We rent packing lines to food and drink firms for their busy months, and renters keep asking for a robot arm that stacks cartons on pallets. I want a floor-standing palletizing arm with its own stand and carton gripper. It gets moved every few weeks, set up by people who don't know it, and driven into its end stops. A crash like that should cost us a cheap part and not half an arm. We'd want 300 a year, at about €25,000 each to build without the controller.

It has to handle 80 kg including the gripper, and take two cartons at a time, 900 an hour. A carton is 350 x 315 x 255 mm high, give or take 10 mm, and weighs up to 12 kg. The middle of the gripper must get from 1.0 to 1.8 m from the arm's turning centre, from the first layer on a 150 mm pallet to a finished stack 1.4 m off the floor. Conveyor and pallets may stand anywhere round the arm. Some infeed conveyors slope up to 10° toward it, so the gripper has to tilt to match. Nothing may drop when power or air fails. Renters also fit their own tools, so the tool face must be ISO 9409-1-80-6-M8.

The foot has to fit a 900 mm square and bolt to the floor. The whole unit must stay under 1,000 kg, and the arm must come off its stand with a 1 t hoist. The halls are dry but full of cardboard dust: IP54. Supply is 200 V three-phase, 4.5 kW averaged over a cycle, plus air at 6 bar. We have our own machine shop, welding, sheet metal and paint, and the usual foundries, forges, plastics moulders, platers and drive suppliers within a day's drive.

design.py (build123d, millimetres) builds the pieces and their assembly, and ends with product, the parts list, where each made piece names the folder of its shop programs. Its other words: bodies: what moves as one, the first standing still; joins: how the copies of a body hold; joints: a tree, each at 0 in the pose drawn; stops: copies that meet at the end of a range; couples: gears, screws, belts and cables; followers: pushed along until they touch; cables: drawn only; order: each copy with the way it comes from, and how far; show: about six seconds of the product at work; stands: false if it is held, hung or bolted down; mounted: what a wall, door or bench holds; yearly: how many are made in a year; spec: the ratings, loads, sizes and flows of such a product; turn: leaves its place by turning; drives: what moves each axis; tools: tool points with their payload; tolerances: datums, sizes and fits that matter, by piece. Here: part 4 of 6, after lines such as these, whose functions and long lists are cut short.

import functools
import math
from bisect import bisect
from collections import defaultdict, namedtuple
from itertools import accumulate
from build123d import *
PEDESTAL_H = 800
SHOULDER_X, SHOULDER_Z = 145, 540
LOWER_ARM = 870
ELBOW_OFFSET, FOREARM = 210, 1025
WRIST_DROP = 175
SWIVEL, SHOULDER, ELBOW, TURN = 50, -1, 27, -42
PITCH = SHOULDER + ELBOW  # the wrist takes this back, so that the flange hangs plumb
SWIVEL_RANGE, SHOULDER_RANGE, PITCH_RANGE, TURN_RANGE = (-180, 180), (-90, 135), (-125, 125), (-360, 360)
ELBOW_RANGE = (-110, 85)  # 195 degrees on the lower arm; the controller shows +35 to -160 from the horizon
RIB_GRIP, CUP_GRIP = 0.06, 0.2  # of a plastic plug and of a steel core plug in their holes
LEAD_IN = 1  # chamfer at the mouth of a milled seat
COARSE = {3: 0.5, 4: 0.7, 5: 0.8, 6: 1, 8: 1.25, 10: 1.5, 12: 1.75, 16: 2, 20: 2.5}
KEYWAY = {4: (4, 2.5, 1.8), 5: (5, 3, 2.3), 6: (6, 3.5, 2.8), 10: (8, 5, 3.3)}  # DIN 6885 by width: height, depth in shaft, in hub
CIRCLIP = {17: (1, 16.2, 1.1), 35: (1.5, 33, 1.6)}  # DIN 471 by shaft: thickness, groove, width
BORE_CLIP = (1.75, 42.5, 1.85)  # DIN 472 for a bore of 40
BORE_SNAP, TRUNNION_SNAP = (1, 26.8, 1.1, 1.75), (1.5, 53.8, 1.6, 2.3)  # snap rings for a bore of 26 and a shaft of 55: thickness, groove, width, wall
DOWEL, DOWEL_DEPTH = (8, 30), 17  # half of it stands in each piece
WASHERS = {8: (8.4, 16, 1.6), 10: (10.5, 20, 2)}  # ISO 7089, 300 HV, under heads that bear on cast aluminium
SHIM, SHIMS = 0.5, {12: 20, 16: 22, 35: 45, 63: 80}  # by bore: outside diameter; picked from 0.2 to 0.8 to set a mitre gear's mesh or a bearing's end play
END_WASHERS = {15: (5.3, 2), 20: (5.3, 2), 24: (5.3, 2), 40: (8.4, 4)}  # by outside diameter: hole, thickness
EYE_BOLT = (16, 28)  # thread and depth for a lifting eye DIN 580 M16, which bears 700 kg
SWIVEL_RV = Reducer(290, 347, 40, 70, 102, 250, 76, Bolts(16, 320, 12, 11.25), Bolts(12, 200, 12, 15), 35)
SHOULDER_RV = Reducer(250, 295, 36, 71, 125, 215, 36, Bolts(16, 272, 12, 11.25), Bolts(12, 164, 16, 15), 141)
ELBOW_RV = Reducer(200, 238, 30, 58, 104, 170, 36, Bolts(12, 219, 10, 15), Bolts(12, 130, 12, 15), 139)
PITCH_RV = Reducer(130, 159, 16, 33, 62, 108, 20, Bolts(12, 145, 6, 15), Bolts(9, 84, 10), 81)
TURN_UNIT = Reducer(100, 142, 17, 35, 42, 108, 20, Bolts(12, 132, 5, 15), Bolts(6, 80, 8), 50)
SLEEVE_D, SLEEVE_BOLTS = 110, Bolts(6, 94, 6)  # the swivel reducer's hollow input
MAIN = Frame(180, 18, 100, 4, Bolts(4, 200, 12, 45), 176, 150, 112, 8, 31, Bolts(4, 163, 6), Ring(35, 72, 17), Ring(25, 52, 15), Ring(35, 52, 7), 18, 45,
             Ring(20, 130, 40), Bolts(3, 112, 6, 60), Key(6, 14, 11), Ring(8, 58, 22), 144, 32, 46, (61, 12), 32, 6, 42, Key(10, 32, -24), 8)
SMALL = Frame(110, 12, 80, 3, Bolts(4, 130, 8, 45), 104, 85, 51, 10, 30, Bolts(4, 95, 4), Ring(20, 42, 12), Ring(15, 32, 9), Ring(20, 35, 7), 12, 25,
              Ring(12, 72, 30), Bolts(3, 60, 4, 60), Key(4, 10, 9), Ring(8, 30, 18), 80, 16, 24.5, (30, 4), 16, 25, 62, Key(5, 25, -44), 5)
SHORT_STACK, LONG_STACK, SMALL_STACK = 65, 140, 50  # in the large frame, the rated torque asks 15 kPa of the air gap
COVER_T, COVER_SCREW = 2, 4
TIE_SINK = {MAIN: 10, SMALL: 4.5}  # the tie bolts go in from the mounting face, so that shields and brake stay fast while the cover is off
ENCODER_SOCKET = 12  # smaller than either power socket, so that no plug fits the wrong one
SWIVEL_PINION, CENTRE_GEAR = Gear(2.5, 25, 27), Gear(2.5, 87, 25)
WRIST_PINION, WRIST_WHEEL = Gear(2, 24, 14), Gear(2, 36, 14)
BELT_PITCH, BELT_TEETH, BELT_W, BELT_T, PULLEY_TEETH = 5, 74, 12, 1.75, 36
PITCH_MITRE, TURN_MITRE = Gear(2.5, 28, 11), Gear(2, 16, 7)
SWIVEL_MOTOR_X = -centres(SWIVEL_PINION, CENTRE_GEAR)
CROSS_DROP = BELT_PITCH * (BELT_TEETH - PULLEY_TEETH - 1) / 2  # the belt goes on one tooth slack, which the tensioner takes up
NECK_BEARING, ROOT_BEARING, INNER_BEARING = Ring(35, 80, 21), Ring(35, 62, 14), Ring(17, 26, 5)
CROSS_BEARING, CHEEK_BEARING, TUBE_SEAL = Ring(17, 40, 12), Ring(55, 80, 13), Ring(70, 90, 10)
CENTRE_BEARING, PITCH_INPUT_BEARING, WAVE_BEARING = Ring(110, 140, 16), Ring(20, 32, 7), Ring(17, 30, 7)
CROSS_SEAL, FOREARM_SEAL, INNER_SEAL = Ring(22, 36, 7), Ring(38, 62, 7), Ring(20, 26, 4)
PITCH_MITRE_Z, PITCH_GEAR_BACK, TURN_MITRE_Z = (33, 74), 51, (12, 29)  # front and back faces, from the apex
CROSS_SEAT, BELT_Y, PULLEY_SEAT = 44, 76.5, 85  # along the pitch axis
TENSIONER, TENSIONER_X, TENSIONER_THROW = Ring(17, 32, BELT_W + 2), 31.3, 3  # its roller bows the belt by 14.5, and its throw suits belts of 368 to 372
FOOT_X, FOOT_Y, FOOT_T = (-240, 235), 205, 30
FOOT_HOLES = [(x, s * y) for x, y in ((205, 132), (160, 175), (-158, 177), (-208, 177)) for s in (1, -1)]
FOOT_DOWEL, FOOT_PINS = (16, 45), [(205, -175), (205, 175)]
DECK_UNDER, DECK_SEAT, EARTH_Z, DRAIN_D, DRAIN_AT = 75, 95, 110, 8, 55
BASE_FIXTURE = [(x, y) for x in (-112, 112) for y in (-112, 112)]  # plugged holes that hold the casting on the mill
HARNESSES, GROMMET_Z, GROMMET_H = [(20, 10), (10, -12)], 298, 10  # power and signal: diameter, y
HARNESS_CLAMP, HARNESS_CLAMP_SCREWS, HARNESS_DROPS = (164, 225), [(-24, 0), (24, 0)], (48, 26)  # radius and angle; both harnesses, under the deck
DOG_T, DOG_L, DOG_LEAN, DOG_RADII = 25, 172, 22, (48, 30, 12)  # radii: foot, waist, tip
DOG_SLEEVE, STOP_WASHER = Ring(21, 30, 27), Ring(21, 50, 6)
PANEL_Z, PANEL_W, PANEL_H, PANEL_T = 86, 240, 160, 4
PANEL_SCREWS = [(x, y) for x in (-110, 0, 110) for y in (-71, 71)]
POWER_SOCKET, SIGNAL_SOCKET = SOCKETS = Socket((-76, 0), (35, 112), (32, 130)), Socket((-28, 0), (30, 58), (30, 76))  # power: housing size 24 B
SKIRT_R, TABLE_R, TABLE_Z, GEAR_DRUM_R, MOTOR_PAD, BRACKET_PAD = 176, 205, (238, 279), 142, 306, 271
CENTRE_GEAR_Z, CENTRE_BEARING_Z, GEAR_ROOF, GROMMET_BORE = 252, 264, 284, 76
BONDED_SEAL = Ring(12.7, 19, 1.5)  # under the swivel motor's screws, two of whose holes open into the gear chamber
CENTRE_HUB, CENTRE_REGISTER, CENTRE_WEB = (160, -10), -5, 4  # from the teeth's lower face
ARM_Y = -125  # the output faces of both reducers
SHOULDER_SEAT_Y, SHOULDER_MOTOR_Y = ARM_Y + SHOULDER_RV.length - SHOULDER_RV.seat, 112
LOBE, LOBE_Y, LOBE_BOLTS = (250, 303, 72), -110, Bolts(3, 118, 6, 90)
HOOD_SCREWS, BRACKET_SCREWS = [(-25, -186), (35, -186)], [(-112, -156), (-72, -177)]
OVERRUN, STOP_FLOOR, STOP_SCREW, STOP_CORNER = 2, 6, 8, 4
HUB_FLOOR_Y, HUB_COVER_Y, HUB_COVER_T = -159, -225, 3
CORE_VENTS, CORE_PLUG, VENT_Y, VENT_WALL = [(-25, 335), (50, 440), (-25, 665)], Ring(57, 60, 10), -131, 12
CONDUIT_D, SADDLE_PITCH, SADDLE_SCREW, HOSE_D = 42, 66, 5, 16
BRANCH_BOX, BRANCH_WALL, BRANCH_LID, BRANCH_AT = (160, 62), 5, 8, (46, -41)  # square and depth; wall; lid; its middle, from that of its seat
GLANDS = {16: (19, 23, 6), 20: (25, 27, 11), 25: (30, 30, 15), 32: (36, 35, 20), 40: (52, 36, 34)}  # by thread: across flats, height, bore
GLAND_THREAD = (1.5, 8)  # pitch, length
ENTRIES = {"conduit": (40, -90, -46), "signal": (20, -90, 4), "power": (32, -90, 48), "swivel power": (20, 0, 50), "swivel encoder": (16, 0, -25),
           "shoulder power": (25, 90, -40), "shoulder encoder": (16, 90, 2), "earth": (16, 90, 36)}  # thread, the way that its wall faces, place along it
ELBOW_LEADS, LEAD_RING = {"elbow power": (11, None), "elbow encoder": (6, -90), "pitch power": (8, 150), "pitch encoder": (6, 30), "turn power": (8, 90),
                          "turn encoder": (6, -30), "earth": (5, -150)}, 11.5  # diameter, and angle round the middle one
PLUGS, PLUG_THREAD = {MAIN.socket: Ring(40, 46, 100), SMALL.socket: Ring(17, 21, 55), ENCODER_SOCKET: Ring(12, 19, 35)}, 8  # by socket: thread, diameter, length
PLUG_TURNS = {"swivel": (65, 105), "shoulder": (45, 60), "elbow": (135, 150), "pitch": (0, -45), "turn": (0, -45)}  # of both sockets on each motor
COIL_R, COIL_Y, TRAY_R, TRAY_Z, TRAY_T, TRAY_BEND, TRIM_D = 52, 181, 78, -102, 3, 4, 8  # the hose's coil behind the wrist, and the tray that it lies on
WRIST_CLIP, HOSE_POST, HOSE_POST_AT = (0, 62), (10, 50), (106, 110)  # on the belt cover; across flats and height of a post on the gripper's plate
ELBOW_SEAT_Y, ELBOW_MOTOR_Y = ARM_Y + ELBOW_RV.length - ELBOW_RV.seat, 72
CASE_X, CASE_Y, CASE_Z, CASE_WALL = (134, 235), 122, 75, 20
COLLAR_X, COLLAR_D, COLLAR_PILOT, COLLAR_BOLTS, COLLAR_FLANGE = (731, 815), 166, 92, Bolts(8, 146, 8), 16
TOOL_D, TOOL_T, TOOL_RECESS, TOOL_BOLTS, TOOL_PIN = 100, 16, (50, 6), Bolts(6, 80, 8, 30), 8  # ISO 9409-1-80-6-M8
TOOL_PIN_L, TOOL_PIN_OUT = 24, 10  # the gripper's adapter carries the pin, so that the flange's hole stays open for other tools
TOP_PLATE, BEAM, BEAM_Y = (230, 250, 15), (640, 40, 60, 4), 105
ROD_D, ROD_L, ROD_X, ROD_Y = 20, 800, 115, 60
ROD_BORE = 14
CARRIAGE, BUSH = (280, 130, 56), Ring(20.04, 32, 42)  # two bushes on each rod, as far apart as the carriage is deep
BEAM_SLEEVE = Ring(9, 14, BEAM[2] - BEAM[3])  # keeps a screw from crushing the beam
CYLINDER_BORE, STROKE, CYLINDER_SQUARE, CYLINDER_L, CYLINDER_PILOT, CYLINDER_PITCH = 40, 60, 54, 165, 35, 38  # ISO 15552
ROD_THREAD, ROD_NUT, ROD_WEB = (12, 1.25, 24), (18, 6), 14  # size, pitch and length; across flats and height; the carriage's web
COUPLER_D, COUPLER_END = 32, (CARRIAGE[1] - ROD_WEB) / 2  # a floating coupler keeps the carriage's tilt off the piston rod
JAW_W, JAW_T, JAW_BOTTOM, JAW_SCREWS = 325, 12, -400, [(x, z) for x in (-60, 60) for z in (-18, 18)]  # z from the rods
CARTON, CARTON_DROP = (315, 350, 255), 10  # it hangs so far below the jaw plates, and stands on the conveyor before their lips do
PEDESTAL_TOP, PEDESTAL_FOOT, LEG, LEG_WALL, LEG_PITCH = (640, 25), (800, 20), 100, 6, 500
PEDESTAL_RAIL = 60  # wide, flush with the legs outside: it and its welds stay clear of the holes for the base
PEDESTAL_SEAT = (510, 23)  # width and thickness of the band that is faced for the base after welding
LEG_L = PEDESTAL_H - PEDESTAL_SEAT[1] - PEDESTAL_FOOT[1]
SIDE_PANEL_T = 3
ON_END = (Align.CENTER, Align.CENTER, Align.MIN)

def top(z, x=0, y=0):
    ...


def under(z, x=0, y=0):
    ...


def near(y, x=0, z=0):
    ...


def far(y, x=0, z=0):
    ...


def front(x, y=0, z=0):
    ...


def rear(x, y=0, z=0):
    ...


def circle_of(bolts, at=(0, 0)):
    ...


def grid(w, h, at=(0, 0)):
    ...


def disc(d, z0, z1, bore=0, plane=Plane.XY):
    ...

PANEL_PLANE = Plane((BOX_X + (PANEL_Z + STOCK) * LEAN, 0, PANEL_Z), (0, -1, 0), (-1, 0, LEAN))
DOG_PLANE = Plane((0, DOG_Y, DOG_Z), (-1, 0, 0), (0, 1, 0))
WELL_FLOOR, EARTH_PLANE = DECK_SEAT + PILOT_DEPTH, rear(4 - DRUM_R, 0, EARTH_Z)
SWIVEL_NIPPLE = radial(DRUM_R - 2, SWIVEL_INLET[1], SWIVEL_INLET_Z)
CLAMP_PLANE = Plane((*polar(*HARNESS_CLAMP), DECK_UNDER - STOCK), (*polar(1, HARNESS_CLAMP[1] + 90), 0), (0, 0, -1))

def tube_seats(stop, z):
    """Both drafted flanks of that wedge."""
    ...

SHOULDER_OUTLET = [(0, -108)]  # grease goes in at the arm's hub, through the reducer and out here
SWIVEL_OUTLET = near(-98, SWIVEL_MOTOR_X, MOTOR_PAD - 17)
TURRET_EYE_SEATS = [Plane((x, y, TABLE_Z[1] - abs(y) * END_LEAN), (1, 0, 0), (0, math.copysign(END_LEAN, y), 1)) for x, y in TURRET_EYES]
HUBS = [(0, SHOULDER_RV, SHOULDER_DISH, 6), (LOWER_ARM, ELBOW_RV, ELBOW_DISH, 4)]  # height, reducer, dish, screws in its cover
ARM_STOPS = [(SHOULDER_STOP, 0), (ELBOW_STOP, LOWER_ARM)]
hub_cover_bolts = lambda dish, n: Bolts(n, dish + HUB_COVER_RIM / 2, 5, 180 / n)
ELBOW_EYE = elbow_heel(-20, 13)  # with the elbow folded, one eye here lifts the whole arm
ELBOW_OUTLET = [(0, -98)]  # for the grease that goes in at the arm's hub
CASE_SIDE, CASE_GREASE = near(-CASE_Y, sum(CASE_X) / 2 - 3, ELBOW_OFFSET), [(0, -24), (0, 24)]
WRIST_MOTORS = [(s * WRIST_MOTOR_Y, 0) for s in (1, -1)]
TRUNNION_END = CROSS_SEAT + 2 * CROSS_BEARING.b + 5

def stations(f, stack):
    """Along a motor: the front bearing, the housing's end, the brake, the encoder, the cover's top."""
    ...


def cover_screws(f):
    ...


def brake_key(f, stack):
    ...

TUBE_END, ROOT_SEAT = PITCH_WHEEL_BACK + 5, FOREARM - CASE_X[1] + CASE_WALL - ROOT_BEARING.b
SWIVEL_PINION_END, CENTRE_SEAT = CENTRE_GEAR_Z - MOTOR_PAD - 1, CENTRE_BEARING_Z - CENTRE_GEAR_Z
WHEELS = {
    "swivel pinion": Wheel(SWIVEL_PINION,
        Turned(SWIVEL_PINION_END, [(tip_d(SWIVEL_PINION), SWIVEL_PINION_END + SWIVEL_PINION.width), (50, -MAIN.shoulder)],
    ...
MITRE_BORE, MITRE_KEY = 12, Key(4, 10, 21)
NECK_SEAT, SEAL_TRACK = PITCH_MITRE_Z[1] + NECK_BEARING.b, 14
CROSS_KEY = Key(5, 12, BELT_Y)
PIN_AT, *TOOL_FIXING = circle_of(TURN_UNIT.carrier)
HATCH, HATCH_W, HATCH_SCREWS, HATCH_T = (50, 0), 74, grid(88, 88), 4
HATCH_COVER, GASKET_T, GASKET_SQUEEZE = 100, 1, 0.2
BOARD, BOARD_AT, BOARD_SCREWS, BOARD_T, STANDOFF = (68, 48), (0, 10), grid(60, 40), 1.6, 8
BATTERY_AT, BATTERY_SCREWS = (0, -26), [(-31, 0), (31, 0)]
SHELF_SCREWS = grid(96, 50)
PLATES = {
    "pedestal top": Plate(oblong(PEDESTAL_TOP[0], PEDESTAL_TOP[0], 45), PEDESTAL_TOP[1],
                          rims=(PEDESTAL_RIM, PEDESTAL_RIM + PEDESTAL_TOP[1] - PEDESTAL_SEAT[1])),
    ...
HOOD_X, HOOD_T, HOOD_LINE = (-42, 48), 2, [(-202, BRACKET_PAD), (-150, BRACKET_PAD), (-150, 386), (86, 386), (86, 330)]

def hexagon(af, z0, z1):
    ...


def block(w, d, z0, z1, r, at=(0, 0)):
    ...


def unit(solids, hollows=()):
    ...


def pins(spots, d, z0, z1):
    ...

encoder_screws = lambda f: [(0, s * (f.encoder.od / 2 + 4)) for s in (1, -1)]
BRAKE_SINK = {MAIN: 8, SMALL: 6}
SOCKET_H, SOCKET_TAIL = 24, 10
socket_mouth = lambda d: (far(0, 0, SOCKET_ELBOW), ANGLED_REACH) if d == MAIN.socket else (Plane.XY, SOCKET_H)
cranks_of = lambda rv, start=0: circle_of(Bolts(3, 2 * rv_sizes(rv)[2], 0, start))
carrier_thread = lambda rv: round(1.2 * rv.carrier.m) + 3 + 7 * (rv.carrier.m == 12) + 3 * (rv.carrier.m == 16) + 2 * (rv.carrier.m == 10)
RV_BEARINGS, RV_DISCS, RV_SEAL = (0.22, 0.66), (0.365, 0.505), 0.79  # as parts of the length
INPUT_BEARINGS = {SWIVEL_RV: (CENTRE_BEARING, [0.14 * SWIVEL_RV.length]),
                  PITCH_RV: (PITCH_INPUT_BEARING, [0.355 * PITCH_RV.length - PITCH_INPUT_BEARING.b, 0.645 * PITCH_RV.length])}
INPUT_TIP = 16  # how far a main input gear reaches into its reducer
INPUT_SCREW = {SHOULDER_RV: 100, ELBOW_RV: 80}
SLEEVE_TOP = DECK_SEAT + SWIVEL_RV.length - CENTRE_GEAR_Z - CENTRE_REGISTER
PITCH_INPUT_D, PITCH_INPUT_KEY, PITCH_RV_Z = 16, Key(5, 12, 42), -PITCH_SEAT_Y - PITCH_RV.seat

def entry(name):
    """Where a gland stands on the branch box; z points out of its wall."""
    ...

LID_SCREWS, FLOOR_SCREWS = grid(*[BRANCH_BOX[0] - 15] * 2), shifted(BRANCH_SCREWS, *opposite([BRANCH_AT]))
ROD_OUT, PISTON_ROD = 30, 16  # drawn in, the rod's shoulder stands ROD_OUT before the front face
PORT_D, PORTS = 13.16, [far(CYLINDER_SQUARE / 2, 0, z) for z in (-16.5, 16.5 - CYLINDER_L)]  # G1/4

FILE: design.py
COUPLER_MOUTH, COUPLER_HEAD, COUPLER_NECK = 34, (22, 39, 49), 14  # from the rod's shoulder; the head's diameter and ends


@functools.cache
def make_coupler_socket():
    """Its head floats 1 to each side and tilts 4 degrees; the spherical washers are left undrawn"""
    return unit([hexagon(ROD_NUT[0], ROD_NUT[1], COUPLER_MOUTH - 3), disc(COUPLER_NECK, COUPLER_MOUTH - 3, COUPLER_HEAD[1]), disc(*COUPLER_HEAD)],
                [disc(ROD_THREAD[0], 0, ROD_THREAD[2] + 3)])


@functools.cache
def make_coupler_body():
    """A key in the end of its stud holds it while the nut is tightened."""
    (head, *ends), tip = COUPLER_HEAD, COUPLER_END + ROD_THREAD[2]
    return unit([disc(COUPLER_D, COUPLER_MOUTH, COUPLER_END), disc(ROD_THREAD[0], COUPLER_END, tip)],
                [disc(COUPLER_NECK + 3, COUPLER_MOUTH - 1, ends[0]), disc(head + 2, *ends), hexagon(6, tip - 5, tip + 1)])


@functools.cache
def make_air_fitting():
    return unit([disc(PORT_D, -7, 0), hexagon(17, 0, 7), disc(14, 7, 20)], [disc(8, 6, 21), disc(6, -8, 7)])


@functools.cache
def make_carton_sensor():
    return unit([disc(18, -JAW_T, 0), hexagon(24, 0, 4), disc(26, 4, 22)])


AIR_INLET, BUS_INLET = (-24, 55, 11), (26, -14, 80)  # in the manifold, and on the bus node


@functools.cache
def make_valve_terminal():
    valves = [block(18, 96, 22, 52, 2, (x, 0)) for x in (-24, -2)]
    return unit([block(110, 64, 0, 4, 4), block(80, 110, 0, 22, 4), *valves, block(24, 70, 22, 60, 4, (26, 0)),
                 disc(15, 60, BUS_INLET[2], plane=top(0, *BUS_INLET[:2])),
                 *pins([(x, y) for x in (-24, -2) for y in (-14, 14)], 12, 52, 62)], pins(SHELF_SCREWS, 5.5, -1, 5))


@functools.cache
def make_sensor_box():
    return unit([block(110, 64, 0, 4, 4), block(80, 120, 0, 50, 8), *pins(grid(40, 70), 16, 50, 62)], pins(SHELF_SCREWS, 5.5, -1, 5))


@functools.cache
def make_tube_plug():
    """Its ribs are drawn squeezed"""
    _, wide, high, wall = BEAM
    return unit([block(high, wide, 0, 3, 1.5 * wall), block(high - 2 * wall + RIB_GRIP, wide - 2 * wall + RIB_GRIP, -14, 0, wall / 2)],
                [block(high - 3 * wall, wide - 3 * wall, -15, 0, 1)])


@functools.cache
def make_carton():
    with BuildPart() as carton:
        Box(*CARTON, align=ON_END)
    return carton.part


# ================================================================ the list of pieces
BLUE, BLACK, GREY, STEEL = "#1747a8 paint", "black paint", "#3a3e42 paint", "steel"
ALU, MILD, GEAR_STEEL, SHAFT_STEEL = "aluminium 6061-T6", "mild steel S235", "case-hardening steel 16MnCr5", "alloy steel 42CrMo4"
pieces = {}


def made(material, finish, *names):
    pieces.update({name: {"folder": name.lower().replace(" ", "_"), "material": material, "finish": finish} for name in names})


def bought(name, what, grams, material=STEEL, finish=STEEL, **more):
    pieces[name] = {"bought": what, "grams": grams, "material": material, "finish": finish, **more}


def threads(spots, d, z0, z1, male=False, pitch=0):
    return [{"male": male, "d": d, "pitch": pitch or COARSE[d], "from": [*at, z0], "to": [*at, z1]} for at in spots]


def thread_on(frame, d, z0, z1, male, pitch):
    return [{"male": male, "d": d, "pitch": pitch, **{end: list((frame * Pos(0, 0, z)).position) for end, z in (("from", z0), ("to", z1))}}]


made("cast iron", BLUE, "Base")
made("ductile iron", BLUE, "Turret", "Lower arm", "Knuckle")
made("aluminium A356", BLUE, "Elbow housing", "Forearm", "Wrist body", "Wrist cheek")  # solution treated and aged, T6
made(ALU, BLUE, "Collar", "Wrist belt cover")
made(MILD, BLUE, "Lobe cap", "Shoulder cover", "Elbow cover", "Conduit rail", "Wrist cap", "Connector plate", "Battery cover")
made("structural steel S355", "blackened steel", "Swivel dog")
made(MILD, "blackened steel", "Shoulder stop tube", "Elbow stop tube")
made(MILD, BLACK, "Harness hood", "Conduit bracket", "Carton lip")
made(MILD, GREY, "Pedestal top", "Pedestal foot", "Pedestal leg", "Pedestal rail", "Pedestal panel")
made(ALU, BLACK, "Main front shield", "Small front shield", "Main rear shield", "Small rear shield", "Gripper beam", "Gripper plate", "Gripper shelf")
made("aluminium 6063-T6", BLACK, "Short motor housing", "Long motor housing", "Small motor housing")
made("aluminium 5052-H32", BLACK, "Hose tray")
made("aluminium 3003-H14", BLACK, "Main motor cover", "Small motor cover")
made(SHAFT_STEEL, STEEL, "Short motor shaft", "Long motor shaft", "Small motor shaft", "Tube shaft", "Inner shaft", "Cross shaft")
made(SHAFT_STEEL, STEEL, *(name.capitalize() for name in WHEELS))
made("steel C45", "blackened steel", "Tool flange", "Centre tube")
made("hardened shaft steel", STEEL, "Guide rod")
made(ALU, "#6b7040 paint", "Gripper adapter")
made(ALU, "anodised aluminium", "Rod yoke", "Jaw carriage", "Jaw plate")
made("rubber NBR", "black rubber", "Jaw pad", "Battery gasket")
made("FR4", "green plastic", "Battery board")

# Bearings, each as its two rings
BEARINGS = {"6207": (MAIN.front, 290), "6205": (MAIN.rear, 130), "6004": (SMALL.front, 69), "6002": (SMALL.rear, 30), "6307": (NECK_BEARING, 460),
            "6007": (ROOT_BEARING, 155),
            "6803": (INNER_BEARING, 8), "6203": (CROSS_BEARING, 65), "6911": (CHEEK_BEARING, 190), "6822": (CENTRE_BEARING, 500)}
for number, (ring, grams) in BEARINGS.items():
    for part, share in (("outer", 0.7), ("inner", 0.3)):
        bought(f"Bearing {number} {part} ring", f"ball bearing {number}-2RS, {ring.d} x {ring.od} x {ring.b}", round(share * grams), "bearing steel 100Cr6")

# Motor parts
MOTORS = {"Short": (MAIN, SHORT_STACK, 18, 4100, 3950), "Long": (MAIN, LONG_STACK, 40, 8350, 8500),
          "Small": (SMALL, SMALL_STACK, 4.5, 1450, 560)}  # frame, stack, N m, grams
TORQUE_CONSTANT = {MAIN: 0.7, SMALL: 0.62}
for size, (f, stack, torque, stator_g, rotor_g) in MOTORS.items():
    for part, grams, finish in (("stator", stator_g, "copper"), ("rotor", rotor_g, STEEL)):
        bought(f"{size} {part}", f"frameless servo motor {f.stator} x {stack}, bore {f.gap}, {torque} N m to 1500 rpm, three times that at peak, "
                                 f"{TORQUE_CONSTANT[f]} N m/A, 200 V, 4500 rpm at most", grams, "electrical steel M270-35A", finish)
for size, f, torque, grams in (("Main", MAIN, 45, 3300), ("Small", SMALL, 5, 750)):
    brake, encoder = f"spring-applied brake {torque} N m, 24 V, bore {f.brake.d}", f"multi-turn absolute encoder, 20 bit, 5 V, hollow shaft {f.encoder.d}"
    bought(f"{size} brake body", brake, round(0.9 * grams), threads=threads(encoder_screws(f), 3, f.brake.b, f.brake.b - 8))
    bought(f"{size} brake disc", brake, round(0.1 * grams))
    bought(f"{size} encoder body", encoder, 2 * f.encoder.od, "aluminium", "black plastic")
    bought(f"{size} encoder disc", encoder, f.encoder.d)
    bought(f"{size} motor seal", "rotary shaft seal {} x {} x {}, type A, nbr".format(*f.seal), f.seal.od // 5, "rubber NBR", "black rubber")
    bought(f"{size} wave washer", f"wave spring washer for a bearing of {f.rear.od}", f.rear.od / 20, "spring steel", flexible=True)
for socket, nut, d, pitch, what, grams in (
        ("Main motor socket", "Main socket nut", MAIN.socket, 1.5, "servo power socket M40, angled, 3 poles of 75 A (150 A for 10 s), earth and 2 brake poles", 260),
        ("Small motor socket", "Small socket nut", SMALL.socket, 1, "servo power socket M17, straight, 3 poles of 20 A, earth and 2 brake poles", 35),
        ("Encoder socket", "Encoder socket nut", ENCODER_SOCKET, 1, "signal socket M12, straight, 8 poles of 2 A", 20)):
    mouth, reach = socket_mouth(d)
    bought(socket, f"keyed {what}, panel thread M{d} x {pitch}, IP67", grams, "brass", "black plastic",
           threads=threads([(0, 0)], d, 0, -SOCKET_TAIL, True, pitch) + thread_on(mouth.location, PLUGS[d].d, reach, reach - PLUG_THREAD, True, pitch))
    mate = what.replace("socket", "plug").replace(*(("straight", "angled") if d == ENCODER_SOCKET else ("angled", "straight")))
    bought(socket.replace("socket", "plug"), f"keyed {mate}, IP67", round(1.2 * grams), "brass", "black plastic",
           threads=threads([(0, 0)], PLUGS[d].d, 0, PLUG_THREAD, pitch=pitch))
    bought(nut, f"panel nut M{d} x {pitch}", round(d * d / 100), "brass", "nickel", threads=threads([(0, 0)], d, 0, 3, pitch=pitch))

# Reducers, each as the parts that it is sold with
REDUCERS = {"Swivel": (SWIVEL_RV, "hollow cycloidal reducer", 1960, 50000), "Shoulder": (SHOULDER_RV, "cycloidal reducer", 3724, 41000),
            "Elbow": (ELBOW_RV, "cycloidal reducer", 1600, 21000), "Pitch": (PITCH_RV, "cycloidal reducer", 412, 6300)}  # N m at 15 rpm, grams
for axis, (rv, kind, torque, grams) in REDUCERS.items():
    what = f"{kind} {rv.flange}, {rv.ratio} to 1, {torque} N m at 15 rpm, {round(1.39 * torque)} at 5 rpm, {round(2.5 * torque)} to start and stop, with angular contact main bearings"
    if rv in INPUT_BEARINGS:
        what += " and ball bearings for its input"
        for part, share in (("outer", 0.7), ("inner", 0.3)):
            bought(f"{axis} input bearing {part} ring", what, round(share * {"Swivel": 500, "Pitch": 18}[axis]), "bearing steel 100Cr6")
    for part, share in (("case", 0.33), ("disc", 0.07), ("crank", 0.009), ("main bearing", 0.02)):
        bought(f"{axis} reducer {part}", what, round(share * grams), finish="blackened steel")
    bought(f"{axis} reducer carrier", what, round(0.39 * grams),
           threads=threads(circle_of(rv.carrier), rv.carrier.m, rv.length, rv.length - carrier_thread(rv)))
    bought(f"{axis} reducer input", what, {"Swivel": 4400, "Pitch": 160}.get(axis, 900))
    bought(f"{axis} reducer seal", what, rv.out // 3, "rubber NBR", "black rubber")
    bought(f"{axis} reducer O-ring", what, rv.pilot // 50, "rubber NBR", "black rubber")
WAVE_UNIT = (f"strain wave reducer unit 32, hat type {TURN_UNIT.flange} x {TURN_UNIT.length}, {TURN_UNIT.ratio} to 1, 99 N m, greased for life, "
             "with its input shaft on two ball bearings and a crossed roller output bearing of 111 for a tilting moment of 580 N m")
for part, grams in (("outer", 13), ("inner", 5)):
    bought(f"Turn input bearing {part} ring", WAVE_UNIT, grams, "bearing steel 100Cr6")
bought("Circular spline", WAVE_UNIT, 1500)
bought("Flexspline", WAVE_UNIT, 1100, threads=threads(TOOL_FIXING, TURN_UNIT.carrier.m, TURN_UNIT.length, TURN_UNIT.length - 15))
bought("Wave generator", WAVE_UNIT, 550, threads=threads([(0, 0)], 5, TURN_MITRE_Z[0] + 0.5, TURN_MITRE_Z[0] + 13.5))
pieces["Swivel reducer input"]["threads"] = threads(circle_of(SLEEVE_BOLTS), SLEEVE_BOLTS.m, SLEEVE_TOP, SLEEVE_TOP + 14)
pieces["Pitch reducer input"]["threads"] = threads([(0, 0)], 5, PITCH_MITRE_Z[0] + 0.5, PITCH_MITRE_Z[0] + 13.5)
for name, gear, bore, grams in (("Pitch mitre pinion", PITCH_MITRE, 35, 430), ("Pitch mitre gear", PITCH_MITRE, PITCH_INPUT_D, 330),
                                ("Turn mitre gear", TURN_MITRE, MITRE_BORE, 60)):
    bought(name, f"mitre gear, module {gear.module}, {gear.teeth} teeth, bore {bore} with keyway, case-hardened 60 HRC and ground", grams, GEAR_STEEL)

bought("Timing pulley", f"flanged timing pulley 5M, {PULLEY_TEETH} teeth, bore {CROSS_BEARING.d} with keyway", 90, "aluminium", "aluminium")
bought("Timing belt", f"timing belt 5M, {BELT_W} wide, {BELT_PITCH * BELT_TEETH} long, aramid cords", 10, "rubber", "black rubber", flexible=True)
for part, grams in (("hub", 25), ("roller", 50)):
    bought(f"Tensioner {part}", f"eccentric belt tensioner, ball-bearing roller {TENSIONER.od} x {TENSIONER.b}, for M6", grams)
for od, (hole, t) in END_WASHERS.items():
    bought(f"End washer {od}", f"shaft end washer {hole} x {od} x {t}, hardened steel", round(od * od * t / 170))
for d, (t, root, width) in CIRCLIP.items():
    bought(f"Circlip {d}", f"shaft circlip DIN 471 {d} x {t}, groove {root} x {width}", round(d * d / 330, 1), "spring steel", "blackened steel", flexible=True)
bought("Bore circlip", "bore circlip DIN 472 40 x {}, groove {} x {}".format(*BORE_CLIP), 5, "spring steel", "blackened steel", flexible=True)
for name, seat, sizes, grams in (("Bore", "bore, 26", BORE_SNAP, 1), ("Trunnion", "shaft, 55", TRUNNION_SNAP, 4.5)):
    bought(f"{name} snap ring", "snap ring without lugs for a {} x {}, groove {} x {}".format(seat, *sizes), grams, "spring steel", "blackened steel", flexible=True)
bought("Bonded seal", "bonded sealing washer {} x {} x {} for M12, steel with an nbr lip".format(*BONDED_SEAL), 2, finish="zinc steel")
for name, ring, grams in (("Centre tube", TUBE_SEAL, 30), ("Cross shaft", CROSS_SEAL, 6), ("Tube shaft", FOREARM_SEAL, 18), ("Inner shaft", INNER_SEAL, 2),
                          ("Turn unit", INNER_SEAL, 2)):
    bought(f"{name} seal", "rotary shaft seal {} x {} x {}, type A, nbr".format(*ring), grams, "rubber NBR", "black rubber")
for d, od in SHIMS.items():
    bought(f"Shim {d}", f"shim ring {d} x {od} x {SHIM}, hardened steel", round((od * od - d * d) / 325, 1), "spring steel")
bought("Grease nipple", "cone grease nipple M10 x 1 to DIN 71412", 6, finish="zinc steel", threads=threads([(0, 0)], 10, 0, -5.5, True, 1))
bought("Screw plug", "screw plug DIN908 M10x1, steel, hexagon socket 5", 7, finish="zinc steel", threads=threads([(0, 0)], 10, 0, -8, True, 1))
bought("Dog sleeve", "spacer sleeve {} x {} x {}, hardened steel".format(*DOG_SLEEVE), 76, finish="blackened steel")
bought("Stop washer", "washer DIN 6340 {} x {} x {}, hardened steel".format(*STOP_WASHER), 75, finish="blackened steel")
bought("Hole plug", "ribbed push-in plug for a hole of 6.6", 0.3, "LDPE", "black plastic")
bought("Eye plug", f"ribbed push-in plug for a thread of {EYE_BOLT[0]}", 1, "LDPE", "#1747a8 plastic")
bought("Core plug", f"cup core plug {CORE_PLUG.od} x {CORE_PLUG.b}, drawn steel", 50, finish="zinc steel")
bought("Rod plug", f"ribbed push-in plug for a hole of {ROD_BORE}", 0.8, "LDPE", "grey plastic")
bought("Earth lug", "crimp ring lug M6 for 10 mm2, toothed, for the protective earth", 4, "copper", "tin")
bought("Harness grommet", f"split cable grommet for a hole of {GROMMET_BORE}, for cables of 20 and 10", 50, "rubber EPDM", "black rubber")
bought("Harness clamp", "strain relief clamp with rubber inserts, for cables of 20 and 10", 65, "PA6-GF30", "black plastic")
bought("Conduit wear ring", f"split protector ring for corrugated conduit {CONDUIT_D}, clips on", 45, "PA6", "#c9ccc8 plastic")
bought("Conduit saddle", f"two-hole conduit saddle {CONDUIT_D}", 45, finish="zinc steel")
bought("Hose clip", f"stand-off hose clip {HOSE_D}, rubber-lined", 25, finish="black plastic")
ROLLER_GUIDE = f"four-roller hose guide for a hose of {HOSE_D}"
bought("Hose guide frame", ROLLER_GUIDE, 420, finish="black paint")
bought("Hose guide roller", ROLLER_GUIDE, 38, "acetal (POM)", "black plastic")
bought("Edge trim", f"clip-on edge trim with a steel spine, for sheet of {TRAY_T}", 25, "PVC", "black plastic")
bought("Hose post", f"hexagon standoff M6 x {HOSE_POST[1]}, male and female, steel", 33, finish="blackened steel",
       threads=threads([(0, 0)], 6, 0, -8, True) + threads([(0, 0)], 6, HOSE_POST[1], HOSE_POST[1] - 12))
ENCLOSURE = f"empty enclosure {BRANCH_BOX[0]} x {BRANCH_BOX[0]} x {BRANCH_BOX[1] + BRANCH_LID} with gasket, metal inserts and tapped entries, IP66"
bought("Branch box", ENCLOSURE, 390, "PA6-GF30 V0", "black plastic", threads=threads(LID_SCREWS, 5, BRANCH_BOX[1], BRANCH_BOX[1] - 12)
       + [t for name, (d, _, _) in ENTRIES.items() for t in thread_on(entry(name), d, 0, -BRANCH_WALL, False, GLAND_THREAD[0])])
bought("Branch box lid", ENCLOSURE, 170, "PA6-GF30 V0", "black plastic")
for d in GLANDS:
    what = f"conduit gland M{d} x 1.5 for corrugated conduit {CONDUIT_D}" if d == ENTRIES["conduit"][0] else f"cable gland M{d} x 1.5"
    bought(f"Gland M{d}", f"{what}, nylon, IP68", round(GLANDS[d][0] ** 2 / 85), "PA6", "black plastic",
           threads=threads([(0, 0)], d, 0, -GLAND_THREAD[1], True, GLAND_THREAD[0]))
bought("Conduit end", f"conduit end holder {CONDUIT_D}, swivelling, with a seal for {len(ELBOW_LEADS)} leads, IP66", 120, "PA6-GF30", "black plastic")
bought("Base socket", "keyed modular panel socket, size 24 B, 3 poles of 125 A, 6 of 70 A, 16 of 16 A and earth, IP65", 620, "aluminium", "grey paint")
bought("Base signal socket", "keyed rectangular panel socket, 24 poles, 5 A, IP65", 200, "aluminium", "grey paint")
bought("Encoder battery", "lithium thionyl chloride pack 3.6 V 2.4 Ah, with holder and plug", 30, "PP", "black plastic")
bought("Board standoff", f"hexagon standoff M3 x {STANDOFF}, male and female", 2, "brass", "brass",
       threads=threads([(0, 0)], 3, 0, -4, True) + threads([(0, 0)], 3, STANDOFF, STANDOFF - 6))
CYLINDER = f"ISO air cylinder {CYLINDER_BORE} x {STROKE}, magnetic piston with reed switches, 754 N at 6 bar"
port_threads = [t for port in PORTS for t in thread_on(port.location, PORT_D, 0, -10, False, 1.337)]
bought("Cylinder body", CYLINDER, 650, "aluminium", "anodised aluminium", threads=threads(grid(CYLINDER_PITCH, CYLINDER_PITCH), 6, 0, -16) + port_threads)
rod_thread = lambda z0, z1, male=True: threads([(0, 0)], ROD_THREAD[0], z0, z1, male, ROD_THREAD[1])
bought("Cylinder rod", CYLINDER, 300, "steel C45", "chrome", threads=rod_thread(ROD_OUT + ROD_THREAD[2], ROD_OUT))
COUPLER = "self-aligning piston rod coupler M{} x {}, 1 mm and 4 degrees each way, 5000 N".format(*ROD_THREAD)
bought("Coupler socket", COUPLER, 75, finish="zinc steel", threads=rod_thread(ROD_NUT[1], ROD_THREAD[2] + 3, False))
bought("Coupler body", COUPLER, 125, finish="zinc steel", threads=rod_thread(COUPLER_END + ROD_THREAD[2], COUPLER_END))
bought("Air fitting", "push-in fitting G1/4, tube 8, with flow control", 18, "brass", "nickel", threads=threads([(0, 0)], PORT_D, 0, -7, True, 1.337))
bought("Ball bush", f"sealed ball bush for a shaft of {ROD_D}, {BUSH.od} x {BUSH.b}, 1370 N static", 90)
bought("Beam sleeve", "spacer sleeve {} x {} x {}".format(*BEAM_SLEEVE), 14, "aluminium", "aluminium")
bought("Carton sensor", "diffuse photoelectric sensor M18 x 1 with background suppression, 2 to 25 mm, 24 V", 40, "PBT", "black plastic",
       threads=threads([(0, 0)], 18, 0, -JAW_T, True, 1))
bought("Valve terminal", "valve terminal, two 5/2 two-coil valves with check valves, CANopen node with 4 outputs and 8 inputs, M12 plugs, 24 V, 6 bar", 650,
       "aluminium", "anodised aluminium")
bought("Sensor box", "sensor distribution box, 8 inputs M12, 24 V, with a trunk lead of 10 cores", 450, "PA6-GF30", "black plastic")
bought("Tube plug", "ribbed end plug for box section {2} x {1} x {3}".format(*BEAM), 11, "LDPE", "black plastic")
bought("Carton", "filled carton {} x {} x {}".format(*CARTON), 12000, "card", "#b99c6b paint", prop=True)
pieces["Rod nut, thread lock"] = {"bought": "ISO4035 M12x1.25"}
pieces["Rod set screw, thread lock"] = {"bought": "ISO4026 M8x20"}
pieces["Dowel"] = {"bought": "ISO2338 {}x{}".format(*DOWEL)}  # m6, a light press in a reamed hole; drawn at its nominal size
pieces["Foot dowel"] = {"bought": "ISO2338 {}x{}".format(*FOOT_DOWEL)}
bought("Tool pin", f"parallel pin {TOOL_PIN} h8 x {TOOL_PIN_L} to ISO 2338", 9)  # h8 slides in the flange's H7, so it is bonded into the adapter
for m in WASHERS:
    pieces[f"Washer M{m}"] = {"bought": f"ISO7089 M{m}", "finish": "blackened steel"}

# ================================================================ where every copy stands, and in which order it goes on
# Flanges and covers that have no O-ring or gasket go together with liquid gasket, and the gear chambers are filled with No. 00 grease; neither is drawn
BASE = Pos(0, 0, PEDESTAL_H)
TURRET = BASE * Rot(0, 0, SWIVEL)
LOWER = TURRET * Pos(SHOULDER_X, 0, SHOULDER_Z) * Rot(0, SHOULDER, 0)
FORE = LOWER * Pos(0, 0, LOWER_ARM) * Rot(0, ELBOW, 0)
KNUCKLE = FORE * Pos(FOREARM, 0, ELBOW_OFFSET)
WRIST = KNUCKLE * Rot(0, -PITCH, 0)
TOOL = WRIST * Pos(0, 0, -WRIST_DROP) * Rot(0, 0, TURN)
FLIP, HALF_TURN = Rot(180, 0, 0), Rot(0, 0, 180)
UP, DOWN = (0, 0, 1), (0, 0, -1)
places, bodies, joins, joints, couples, drives, motors = defaultdict(list), defaultdict(list, frame=[]), [], [], [], [], []
plugs = {}


def lift(z):
    return Pos(0, 0, z)


def point(frame, *at):
    return (frame * Pos(*(at or (0, 0, 0)))).position


def way(frame, along=UP):
    return point(frame, *along) - point(frame)


def put(name, place, body, *held):
    """One more copy; held: the copy that it is joined to, and how."""
    places[name].append(place)
    copy = f"{name}-{len(places[name])}"
    bodies[body].append(copy)
    if held:
        joins.append([copy, *held])
    return copy


def step(copies, frame=None, travel=0, along=UP):
    """The copies come along an axis of the frame."""
    copies = [copies] if isinstance(copies, str) else copies
    return {"put": copies, "from": list(way(frame, along)), "travel": travel} if frame else {"put": copies}


def group(name, steps, *fitting):
    """Built on the bench, then fitted as one."""
    return [{"group": name, "steps": steps}, step(f"@{name}", *fitting)]


def screws(m, length, frame, spots, body, kind="Cap", reach=0):
    """Screws whose heads bear on the frame's z = 0; short ones stretch too little to stay tight, and get locking compound."""
    name = f"{kind} screw M{m}x{length}" + ", thread lock" * (length <= 2.5 * m)
    pieces[name] = {"bought": f"{'ISO4762' if kind == 'Cap' else 'ISO7380'} M{m}x{length}", "finish": "blackened steel" if kind == "Cap" else "zinc steel"}
    if length > 20 * m:
        bought(name, f"socket head tie bolt M{m} x {length}, class 10.9", round(m * m * length / 150), finish="blackened steel",
               threads=threads([(0, 0)], m, -length, 4 * m - length, True))
    return step([put(name, frame * Pos(*at), body) for at in spots], frame, length + 2 + reach)


def washered(m, length, frame, spots, body, reach=0):
    """Screws on washers that bear on the frame's z = 0."""
    return [step([put(f"Washer M{m}", frame * Pos(*at), body) for at in spots], frame, reach + 5), screws(m, length, frame * lift(WASHERS[m][2]), spots, body, reach=reach)]


def from_the_side(steps, frame, spots):
    """The same steps, with each copy brought in sideways, under what overhangs it, and then along its axis."""
    return [{"put": [copy], "path": [list(way(frame) * (s["travel"] + 4)), list(way(frame, at).normalized() * 200)]} for s in steps for copy, at in zip(s["put"], spots)]


def fitted(name, frame, t, body, m, length, spots, kind="Button"):
    """A plate or fitting that is laid on and screwed down."""
    return [step(put(name, frame, body), frame, 60), screws(m, length, frame * lift(t), spots, body, kind)]


def keyed(key, d, shaft, body):
    name, high = f"Key {key.w}x{key.length}", KEYWAY[key.w][0]
    bought(name, f"round-ended key {key.w} x {high} x {key.length} to DIN 6885", round(key.w * high * key.length / 135), "steel C45")
    return step(put(name, shaft * Pos(d / 2 - KEYWAY[key.w][1], 0, key.z), body), shaft, 15, (1, 0, 0))


def end_fixing(od, frame, body, m=5, length=12):
    """Washer and screw that hold a gear on the end of its shaft."""
    return [step(put(f"End washer {od}", frame, body), frame, 20), screws(m, length, frame * lift(END_WASHERS[od][1]), [(0, 0)], body)]


def bearing(number, place, outer_body, inner_body, shaft):
    return [put(f"Bearing {number} outer ring", place, outer_body), put(f"Bearing {number} inner ring", place, inner_body, shaft, "press")]


def input_bearings(axis, seats, frame, outer_body, inner_body):
    """Those that come with a reducer."""
    return [put(f"{axis} input bearing {part} ring", frame * lift(z), body) for z in seats for part, body in (("outer", outer_body), ("inner", inner_body))]


def shimmed(d, back, shaft, body):
    return step(put(f"Shim {d}", shaft * lift(back - SHIM), body), shaft, back, DOWN)


def dowelled(face, at, body, holder):
    """A dowel pressed half its length into a face."""
    return step(put("Dowel", face * Pos(*at, -DOWEL[1] / 2), body, holder, "press"), face, 20)


def grease(frame, spots, body):
    return step([put(name, frame * Pos(*at), body) for name, at in zip(("Grease nipple", "Screw plug"), spots)], frame, 14)


def outlet(frame, spots, body):
    return step([put("Screw plug", frame * Pos(*at), body) for at in spots], frame, 14)


def eye_plug(frame, body, casting):
    return step(put("Eye plug", frame, body, casting, "press"), frame, 12)


def hinge(name, on, moves, frame, span=None, pose=0):
    joints.append({"name": name, "type": "hinge", "on": on, "moves": moves, "at": list(point(frame)), "axis": list(way(frame)),
                   **({"range": [end - pose for end in span]} if span else {})})


def meshed(a, a_gear, b, b_gear):
    """Frame b, turned until its teeth stand in the gaps of a's, and the turns that b makes for one of a."""
    apart = point(b) - point(a)
    parallel = abs(way(a).dot(way(b))) > 0.5
    contact = point(a) + (apart * (a_gear.teeth / (a_gear.teeth + b_gear.teeth)) if parallel else way(a) + way(b))
    angles = [math.degrees(math.atan2((contact - point(f)).dot(way(f, (0, 1, 0))), (contact - point(f)).dot(way(f, (1, 0, 0))))) for f in (a, b)]
    sense = math.copysign(1, way(a).cross(contact - point(a)).dot(way(b).cross(contact - point(b))))
    return b * Rot(0, 0, angles[1] + sense * (180 - angles[0] * a_gear.teeth) / b_gear.teeth), sense * a_gear.teeth / b_gear.teeth


def geared(follows, drive, ratio, follower, driver, **more):
    couples.append({"follows": follows, "drive": drive, "ratio": ratio, "between": [follower, driver], **more})


def motor(axis, size, frame, turning, on):
    """The steps that build a servo motor, and its stator and rotor; turning: the frame of its shaft."""
    f, stack = MOTORS[size][:2]
    kind, spin = "Main" if f == MAIN else "Small", f"{axis} rotor"
    front_no, rear_no = (next(n for n, (ring, _) in BEARINGS.items() if ring == wanted) for wanted in (f.front, f.rear))
    seat, end, brake, encoder, crown = stations(f, stack)
    shield, shaft, case = put(f"{kind} front shield", frame, on), put(f"{size} motor shaft", turning, spin), put(f"{size} motor housing", frame, on)
    stator, rotor = put(f"{size} stator", frame * lift(f.start), on, case, "glue"), put(f"{size} rotor", turning * lift(f.start), spin, shaft, "glue")
    front_rings = bearing(front_no, frame * lift(seat), on, spin, shaft)
    joins.append([front_rings[0], shield, "press"])
    sockets = [frame * Pos(s * f.socket_r, 0, crown) * Rot(0, 0, turn) for s, turn in zip((1, -1), PLUG_TURNS[axis])]
    nuts = [put(name, frame * Pos(s * f.socket_r, 0, crown - COVER_T - 3) * Rot(0, 0, 30), on) for name, s in ((f"{kind} socket nut", 1), ("Encoder socket nut", -1))]
    hinge(spin, on, spin, frame)
    motors.append((on, frame, f, stack))
    for lead, name, at, d in zip(("power", "encoder"), (f"{kind} motor plug", "Encoder plug"), sockets, (f.socket, ENCODER_SOCKET)):
        mouth, reach = socket_mouth(d)
        plugs[f"{axis} {lead}"] = name, at * mouth.location * lift(reach - PLUG_THREAD), on, d
    return [
        step(shield),
        *group(f"{axis} motor rotor", [step(shaft), step(rotor, frame, 240), step(front_rings, frame, 100, DOWN),
                                       step(bearing(rear_no, frame * lift(end - 3), on, spin, shaft), frame, 90)], frame, 100),
        step(put(f"{kind} motor seal", frame * lift(f.seal.b - f.pilot_h) * FLIP, on, shield, "press"), frame, 70, DOWN),
        *group(f"{axis} motor stator", [step(case), step(stator, frame, 180)], frame, 250),
        step(put(f"{kind} wave washer", frame * lift(end - 3 + f.rear.b), on), frame, 80),
        step(put(f"{kind} rear shield", frame * lift(end), on), frame, 90),
        screws(f.ties.m, 10 * int((brake - TIE_SINK[f]) / 10), frame * under(TIE_SINK[f]).location, circle_of(f.ties), on, reach=TIE_SINK[f]),
        keyed(brake_key(f, stack), f.brake.d, turning, spin),
        step([put(f"{kind} brake body", frame * lift(brake), on), put(f"{kind} brake disc", turning * lift(brake), spin)], frame, 70),
        screws(f.brake_bolts.m, 50 if f == MAIN else 30, frame * lift(encoder - BRAKE_SINK[f]), circle_of(f.brake_bolts), on, reach=10),
        step([put(f"{kind} encoder body", frame * lift(encoder), on), put(f"{kind} encoder disc", turning * lift(encoder), spin, shaft, "glue")], frame, 30),
        screws(3, 8, frame * lift(encoder + 3), encoder_screws(f), on, reach=20),
        *group(f"{axis} motor cover", [step(put(f"{kind} motor cover", frame * lift(brake), on)),
                                       step([put(name, at, on) for name, at in zip((f"{kind} motor socket", "Encoder socket"), sockets)], frame, 15),
                                       step(nuts, frame, 70, DOWN)], frame, 75),
        screws(COVER_SCREW, 10, frame * lift(brake + COVER_T), cover_screws(f), on, "Button"),
        keyed(f.key, f.end, turning, spin)], [stator, rotor]


def motor_screws(f, frame, on):
    return screws(f.bolts.m, 35 if f == MAIN else 25, frame * lift(f.flange), circle_of(f.bolts), on)


def reducer(axis, case, case_body, carrier, carrier_body, input_place, input_body):
    """All parts of a cycloidal reducer: the case first, then carrier, input and the cranks that it drives."""
    rv, name = REDUCERS[axis][0], f"{axis} reducer"
    return [put(f"{name} case", case, case_body), put(f"{name} carrier", carrier, carrier_body), put(f"{name} input", input_place, input_body),
            *(put(f"{name} crank", carrier * Pos(*at), carrier_body) for at in cranks_of(rv)),
            *(put(f"{name} main bearing", case * lift(z * rv.length), case_body) for z in RV_BEARINGS),
            put(f"{name} seal", case * lift(RV_SEAL * rv.length), case_body),
            put(f"{name} O-ring", case * lift(rv.seat - 10), case_body), *(put(f"{name} disc", carrier * lift(z * rv.length), carrier_body) for z in RV_DISCS),
            *input_bearings(axis, INPUT_BEARINGS[rv][1] if rv in INPUT_BEARINGS else (), carrier, carrier_body, input_body)]


def drive(joint, by, rated, peak, speed, **more):
    """Rated and peak lie under both the motor's torque, through gearing that loses 15%, and what the reducer bears (rated: at a mean 5 rpm)."""
    drives.append({"joint": joint, "by": by, "rated": rated, "peak": peak, "speed": speed, **more})


hinge("swivel", "frame", "turret", BASE, SWIVEL_RANGE, SWIVEL)
hinge("shoulder", "turret", "lower arm", LOWER * far(0).location, SHOULDER_RANGE, SHOULDER)
hinge("elbow", "lower arm", "forearm", FORE * far(0).location, ELBOW_RANGE, ELBOW)
hinge("pitch", "forearm", "wrist", KNUCKLE * far(0).location, PITCH_RANGE, 90 - PITCH)  # zero: the flange in line with the forearm
hinge("turn", "wrist", "flange", TOOL, TURN_RANGE, TURN)

# ---------------------------------------------------------------- pedestal
SIDES, TABLE = [Rot(0, 0, a) for a in range(0, 360, 90)], BASE * lift(-PEDESTAL_SEAT[1])
foot = put("Pedestal foot", Location(), "frame")
legs = [put("Pedestal leg", side * Pos(-LEG_PITCH / 2, -LEG_PITCH / 2, PEDESTAL_FOOT[1] + LEG_L / 2), "frame", foot, "weld") for side in SIDES]

panels = [put("Pedestal panel", side * near(12 - (LEG_PITCH + LEG) / 2 + SIDE_PANEL_T, 0, PEDESTAL_FOOT[1] + (LEG_L - LEG) / 2).location, "frame", foot, "weld")
          for side in SIDES]
rails = [put("Pedestal rail", side * front(0, (PEDESTAL_RAIL - LEG - LEG_PITCH) / 2, PEDESTAL_FOOT[1] + LEG_L - LEG / 2).location, "frame") for side in SIDES]
table = put("Pedestal top", TABLE, "frame")
joins += [[piece, legs[(k + n) % 4], "weld"] for row in (panels, rails) for k, piece in enumerate(row) for n in (0, 1)] + [[piece, table, "weld"]
    for piece in legs + rails]
pedestal_steps = [step(foot), step(legs, BASE, 50), step(panels, BASE, LEG_L), *(step(rail, BASE, LEG + 20) for rail in rails), step(table, BASE, 50),
                  step([put("Foot dowel", TABLE * Pos(*at), "frame", table, "press") for at in FOOT_PINS], BASE, 30)]

# ---------------------------------------------------------------- base and swivel
base, turret = put("Base", BASE, "frame"), put("Turret", TURRET, "turret")
SWIVEL_CASE, SWIVEL_CARRIER = (frame * lift(DECK_SEAT + SWIVEL_RV.length) * FLIP for frame in (TURRET, BASE))
swivel_parts = reducer("Swivel", SWIVEL_CASE, "turret", SWIVEL_CARRIER, "frame", SWIVEL_CASE, "swivel input")
CENTRE, SWIVEL_MOTOR = TURRET * lift(CENTRE_GEAR_Z), TURRET * Pos(SWIVEL_MOTOR_X, 0, MOTOR_PAD)
SWIVEL_SHAFT, swivel_ratio = meshed(CENTRE, CENTRE_GEAR, SWIVEL_MOTOR, SWIVEL_PINION)
hinge("swivel input", "turret", "swivel input", CENTRE)
swivel_motor, swivel_pair = motor("swivel", "Short", SWIVEL_MOTOR, SWIVEL_SHAFT, "turret")
centre_gear, swivel_pinion = put("Centre gear", CENTRE, "swivel input"), put("Swivel pinion", SWIVEL_SHAFT, "swivel rotor")
centre_rings = [put("Bearing 6822 outer ring", CENTRE * lift(CENTRE_SEAT), "swivel input", centre_gear, "press"),
                put("Bearing 6822 inner ring", CENTRE * lift(CENTRE_SEAT), "turret")]
geared("swivel input", "swivel", -SWIVEL_RV.ratio, swivel_parts[2], swivel_parts[3], unit=True)
geared("swivel rotor", "swivel input", swivel_ratio, swivel_pinion, centre_gear)
drive("swivel", swivel_pair, 1850, 4600, 170, brake=True)
swivel_steps = group("swivel", [
    step(base), step([put("Hole plug", BASE * Pos(*at, WELL_FLOOR), "frame", base, "press") for at in BASE_FIXTURE], BASE, 12),
    step(put("Centre tube", BASE, "frame", base, "press"), BASE, 150),
    *group("turret", [
        step(turret), step(put("Centre tube seal", TURRET * lift(CENTRE_BEARING_Z + TUBE_SEAL.b + 1) * FLIP, "turret", turret, "press"), TURRET, 150, DOWN),
        *group("swivel reducer", [step(swivel_parts), step(centre_gear, CENTRE, 30),
                                  screws(SLEEVE_BOLTS.m, 20, CENTRE * lift(CENTRE_WEB), circle_of(SLEEVE_BOLTS), "swivel input", reach=25),
                                  step(centre_rings, CENTRE, 30)], TURRET, 140, DOWN),
        screws(SWIVEL_RV.case.m, 50, SWIVEL_CASE * lift(SWIVEL_RV.head), circle_of(SWIVEL_RV.case), "turret")], BASE, 230),
    screws(SWIVEL_RV.carrier.m, 40, BASE * under(DECK_UNDER).location, circle_of(SWIVEL_RV.carrier), "frame", reach=DECK_UNDER),
    *fitted("Harness clamp", BASE * CLAMP_PLANE.location, 4, "frame", 6, 16, HARNESS_CLAMP_SCREWS)], BASE, 100)
# The turret's lug tips the dog over until it leans on the pocket's other wall: so the swivel has its full turn, and stops 2 degrees past each end
DOG = BASE * DOG_PLANE.location
dog = put("Swivel dog", DOG * lift((DOG_SLEEVE.b - DOG_T) / 2) * Rot(0, 0, -DOG_LEAN), "swivel dog")
hinge("swivel dog", "frame", "swivel dog", DOG, (-DOG_LEAN, DOG_LEAN), -DOG_LEAN)
stops = [{"joint": "swivel dog", "at": at, "between": [dog, base]} for at in (0, 2 * DOG_LEAN)]
followers = [{"joint": "swivel dog", "between": [dog, turret], "pushed": True}]
swivel_steps += [
    # With its motor still off, the turret is swung by hand to clear the driver over each of these screws.
    *from_the_side([screws(20, 50, BASE * lift(FOOT_T), FOOT_HOLES, "frame")], BASE, FOOT_HOLES),
    grease(BASE * SWIVEL_NIPPLE.location, [(0, 0)], "frame"),
    step(dog, DOG, 40), step(put("Dog sleeve", DOG, "frame"), DOG, 40),
    *fitted("Stop washer", DOG * lift(DOG_SLEEVE.b), STOP_WASHER.b, "frame", 20, 55, [(0, 0)], "Cap"),
    *(eye_plug(TURRET * seat.location, "turret", turret) for seat in TURRET_EYE_SEATS),
    *group("swivel motor", [*swivel_motor, step(swivel_pinion, SWIVEL_MOTOR, 60, DOWN),
                            *end_fixing(40, SWIVEL_SHAFT * lift(-MAIN.reach - 1) * FLIP, "swivel rotor", MAIN.end_screw, 20)], SWIVEL_MOTOR, 70),
    step([put("Bonded seal", SWIVEL_MOTOR * Pos(*at, MAIN.flange), "turret") for at in circle_of(MAIN.bolts)], SWIVEL_MOTOR, 5),
    motor_screws(MAIN, SWIVEL_MOTOR * lift(BONDED_SEAL.b), "turret")]

PANEL = BASE * PANEL_PLANE.location
GASKET = PANEL * Pos(*HATCH, PANEL_T)
LID, EARTH = GASKET * lift(GASKET_T - GASKET_SQUEEZE), BASE * EARTH_PLANE.location
BOARD_PLACE, BATTERY_PLACE = (LID * Pos(*at) * Rot(0, 180, 0) for at in (BOARD_AT, BATTERY_AT))
BASE_SOCKETS = [PANEL * Pos(*s.at, PANEL_T) for s in SOCKETS]
panel_steps = [
    *fitted("Earth lug", EARTH, 1, "frame", 6, 10, [(0, 0)]), *fitted("Connector plate", PANEL, PANEL_T, "frame", 6, 12, PANEL_SCREWS),
    *(s for name, at, socket in zip(("Base socket", "Base signal socket"), BASE_SOCKETS, SOCKETS) for s in fitted(name, at, 4, "frame", 4, 8, grid(*socket.pitch))),
    step(put("Battery gasket", GASKET, "frame"), GASKET, 10),
    *group("battery cover", [step(put("Battery cover", LID, "frame")),
                             step([put("Board standoff", BOARD_PLACE * Pos(*at), "frame") for at in BOARD_SCREWS], BOARD_PLACE, 10),
                             *fitted("Encoder battery", BATTERY_PLACE, 2, "frame", 3, 6, BATTERY_SCREWS),
                             *fitted("Battery board", BOARD_PLACE * lift(STANDOFF), BOARD_T, "frame", 3, 6, BOARD_SCREWS)], LID, 50),
    screws(4, 10, LID * lift(HATCH_T), HATCH_SCREWS, "frame", "Button")]


# ---------------------------------------------------------------- shoulder and elbow
def main_joint(axis, size, case_link, case_body, arm_z, motor_y, case_screw):
    """A reducer with its motor in line, both in the link that holds its case; the input gear goes on the motor's shaft on the bench."""
    rv, name = REDUCERS[axis][0], axis.lower()
    case, carrier, mount = case_link * near(ARM_Y + rv.length).location, LOWER * near(ARM_Y + rv.length, 0, arm_z).location, case_link * far(motor_y).location
    parts = reducer(axis, case, case_body, carrier, "lower arm", case, f"{name} rotor")
    built, pair = motor(name, size, mount, mount, case_body)
    geared(f"{name} rotor", name, rv.ratio if arm_z == 0 else -rv.ratio, parts[2], parts[3], unit=True)
    built += [step(parts.pop(2), case, 50), screws(MAIN.end_screw, INPUT_SCREW[rv], case * lift(INPUT_TIP), [(0, 0)], f"{name} rotor")]
    return [step(parts, case, 200), screws(rv.case.m, case_screw, case * lift(rv.head), circle_of(rv.case), case_body),
            *group(f"{name} motor", built, mount, 140), motor_screws(MAIN, mount, case_body)], pair


def hub(name, z, rv, dish, n):
    return [screws(rv.carrier.m, 55, LOWER * near(HUB_FLOOR_Y, 0, z).location, circle_of(rv.carrier), "lower arm", reach=HUB_FLOOR_Y - HUB_COVER_Y),
            grease(LOWER * near(HUB_FLOOR_Y, 0, z).location, [(0, 0)], "lower arm"),
            *fitted(name, LOWER * near(HUB_COVER_Y, 0, z).location, PLATES[name.lower()].t, "lower arm", 5, 12, circle_of(hub_cover_bolts(dish, n)))]


SHOULDER_AXIS, ARM_INSIDE = TURRET * Pos(SHOULDER_X, 0, SHOULDER_Z), LOWER * far(ARM_Y).location
shoulder_steps, shoulder_pair = main_joint("Shoulder", "Long", SHOULDER_AXIS, "turret", 0, SHOULDER_MOTOR_Y, 55)
drive("shoulder", shoulder_pair, 4500, 9300, 170, brake=True)
lower_arm = put("Lower arm", LOWER, "lower arm")
shoulder_steps += [
    outlet(SHOULDER_AXIS * far(SHOULDER_MOTOR_Y).location, SHOULDER_OUTLET, "turret"),
    outlet(TURRET * SWIVEL_OUTLET.location, [(0, 0)], "turret"),
    *fitted("Lobe cap", TURRET * near(LOBE_Y, *LOBE[:2]).location, HUB_COVER_T, "turret", 6, 12, circle_of(LOBE_BOLTS)),
    step(put("Harness grommet", TURRET * lift(GROMMET_Z), "turret", turret, "press"), TURRET, 15),
    step(put("Harness hood", TURRET, "turret"), TURRET, 320, (0, -1, 0)), screws(8, 16, TURRET * lift(BRACKET_PAD + HOOD_T), HOOD_SCREWS, "turret"),
    *group("lower arm", [step(lower_arm),
        step([put("Core plug", LOWER * far(VENT_Y - LEAD_IN, *at).location, "lower arm", lower_arm, "press") for at in CORE_VENTS], ARM_INSIDE, 25),
        *(s for name, (stop, z) in zip(("Shoulder stop tube", "Elbow stop tube"), ARM_STOPS) for seat in tube_seats(stop, z) for at in [LOWER * seat.location]
          for s in (step(put(name, at, "lower arm"), at, 20), screws(STOP_SCREW, 20, at * lift(STOP_FLOOR), [(0, 0)], "lower arm", reach=stop.tube.b)))],
        ARM_INSIDE, 200, DOWN),
    *hub("Shoulder cover", *HUBS[0])]

elbow_housing = put("Elbow housing", FORE, "forearm")
elbow_joint, elbow_pair = main_joint("Elbow", "Short", FORE, "forearm", LOWER_ARM, ELBOW_MOTOR_Y, 50)
drive("elbow", elbow_pair, 2050, 4000, 170, brake=True)
elbow_steps = [*group("elbow", [step(elbow_housing), *elbow_joint, outlet(FORE * far(ELBOW_MOTOR_Y).location, ELBOW_OUTLET, "forearm"),
                                grease(FORE * CASE_SIDE.location, CASE_GREASE, "forearm")], ARM_INSIDE, 100),
               *hub("Elbow cover", *HUBS[1]), eye_plug(FORE * ELBOW_EYE.location, "forearm", elbow_housing)]

# ---------------------------------------------------------------- wrist: two trains from the motors behind the elbow
SHAFTS = KNUCKLE * Rot(0, -90, 0)
PITCH_MOTOR, TURN_MOTOR = (FORE * rear(CASE_X[0], y, ELBOW_OFFSET).location for y, _ in WRIST_MOTORS)
PITCH_SHAFT, pitch_spur = meshed(SHAFTS, WRIST_WHEEL, PITCH_MOTOR, WRIST_PINION)
TURN_SHAFT, turn_spur = meshed(SHAFTS, WRIST_WHEEL, TURN_MOTOR, WRIST_PINION)
PITCH_INPUT, pitch_mitre = meshed(SHAFTS, PITCH_MITRE, KNUCKLE * near(0).location, PITCH_MITRE)
UPPER_CROSS, upper_mitre = meshed(SHAFTS, TURN_MITRE, KNUCKLE * far(0).location, TURN_MITRE)
LOWER_CROSS = WRIST * far(0, 0, -CROSS_DROP).location
WAVE, lower_mitre = meshed(LOWER_CROSS, TURN_MITRE, WRIST * under(-CROSS_DROP).location, TURN_MITRE)
for name, on, frame in (("pitch input", "forearm", PITCH_INPUT), ("tube shaft", "forearm", SHAFTS), ("wave generator", "wrist", WAVE),
                        ("lower cross shaft", "wrist", LOWER_CROSS),
                        ("upper cross shaft", "forearm", UPPER_CROSS), ("inner shaft", "forearm", SHAFTS)):
    hinge(name, on, name, frame)


def turn_mitre(frame, body):
    """A small mitre gear, shimmed, keyed and screwed to the nose of its shaft."""
    gear = put("Turn mitre gear", frame, body)
    return gear, [shimmed(MITRE_BORE, TURN_MITRE_Z[1], frame, body), keyed(MITRE_KEY, MITRE_BORE, frame, body), step(gear, frame, 30, DOWN),
                  *end_fixing(15, frame * lift(TURN_MITRE_Z[0]) * FLIP, body)]


def cross_shaft(body, frame, housed_in, housing):
    """Its mitre gear and its pulley, and the steps that set it in its bore; the bearings push the seal home."""
    shaft, (mitre, mitre_steps) = put("Cross shaft", frame, body), turn_mitre(frame, body)
    pair = [step(bearing("6203", frame * lift(CROSS_SEAT + k * CROSS_BEARING.b), housed_in, body, shaft), frame, 50) for k in (0, 1)]
    seal = step(put("Cross shaft seal", frame * lift(CROSS_SEAT) * FLIP, housed_in, housing, "press"), frame, 40, DOWN)
    steps = group(body, [step(shaft), *pair, seal, keyed(CROSS_KEY, CROSS_BEARING.d, frame, body), *mitre_steps], frame, 100)
    return mitre, put("Timing pulley", frame, body), [*steps, step(put("Bore circlip", frame * lift(TRUNNION_END - 5), housed_in), frame, 40)]


ROOT, COLLAR_PLACE = (FORE * Pos(x, 0, ELBOW_OFFSET) * Rot(0, 90, 0) for x in (CASE_X[1], COLLAR_X[0]))
collar = put("Collar", COLLAR_PLACE, "forearm")
knuckle, wrist_body = put("Knuckle", KNUCKLE, "forearm"), put("Wrist body", WRIST, "wrist")
upper_mitre_gear, upper_pulley, upper_cross_steps = cross_shaft("upper cross shaft", UPPER_CROSS, "forearm", knuckle)
lower_mitre_gear, lower_pulley, lower_cross_steps = cross_shaft("lower cross shaft", LOWER_CROSS, "wrist", wrist_body)
tube_shaft, inner_shaft = put("Tube shaft", SHAFTS, "tube shaft"), put("Inner shaft", SHAFTS, "inner shaft")
mitre_pinion, (inner_mitre_gear, inner_mitre_steps) = put("Pitch mitre pinion", SHAFTS, "tube shaft"), turn_mitre(SHAFTS, "inner shaft")
inner_rings = [bearing("6803", SHAFTS * lift(z), "tube shaft", "inner shaft", inner_shaft) for z in (TURN_MITRE_Z[1], TUBE_END - INNER_BEARING.b)]
joins.append([inner_rings[0][0], tube_shaft, "press"])
neck_seal = put("Tube shaft seal", SHAFTS * lift(NECK_SEAT + SHIM + FOREARM_SEAL.b + 2) * FLIP, "forearm", collar, "press")
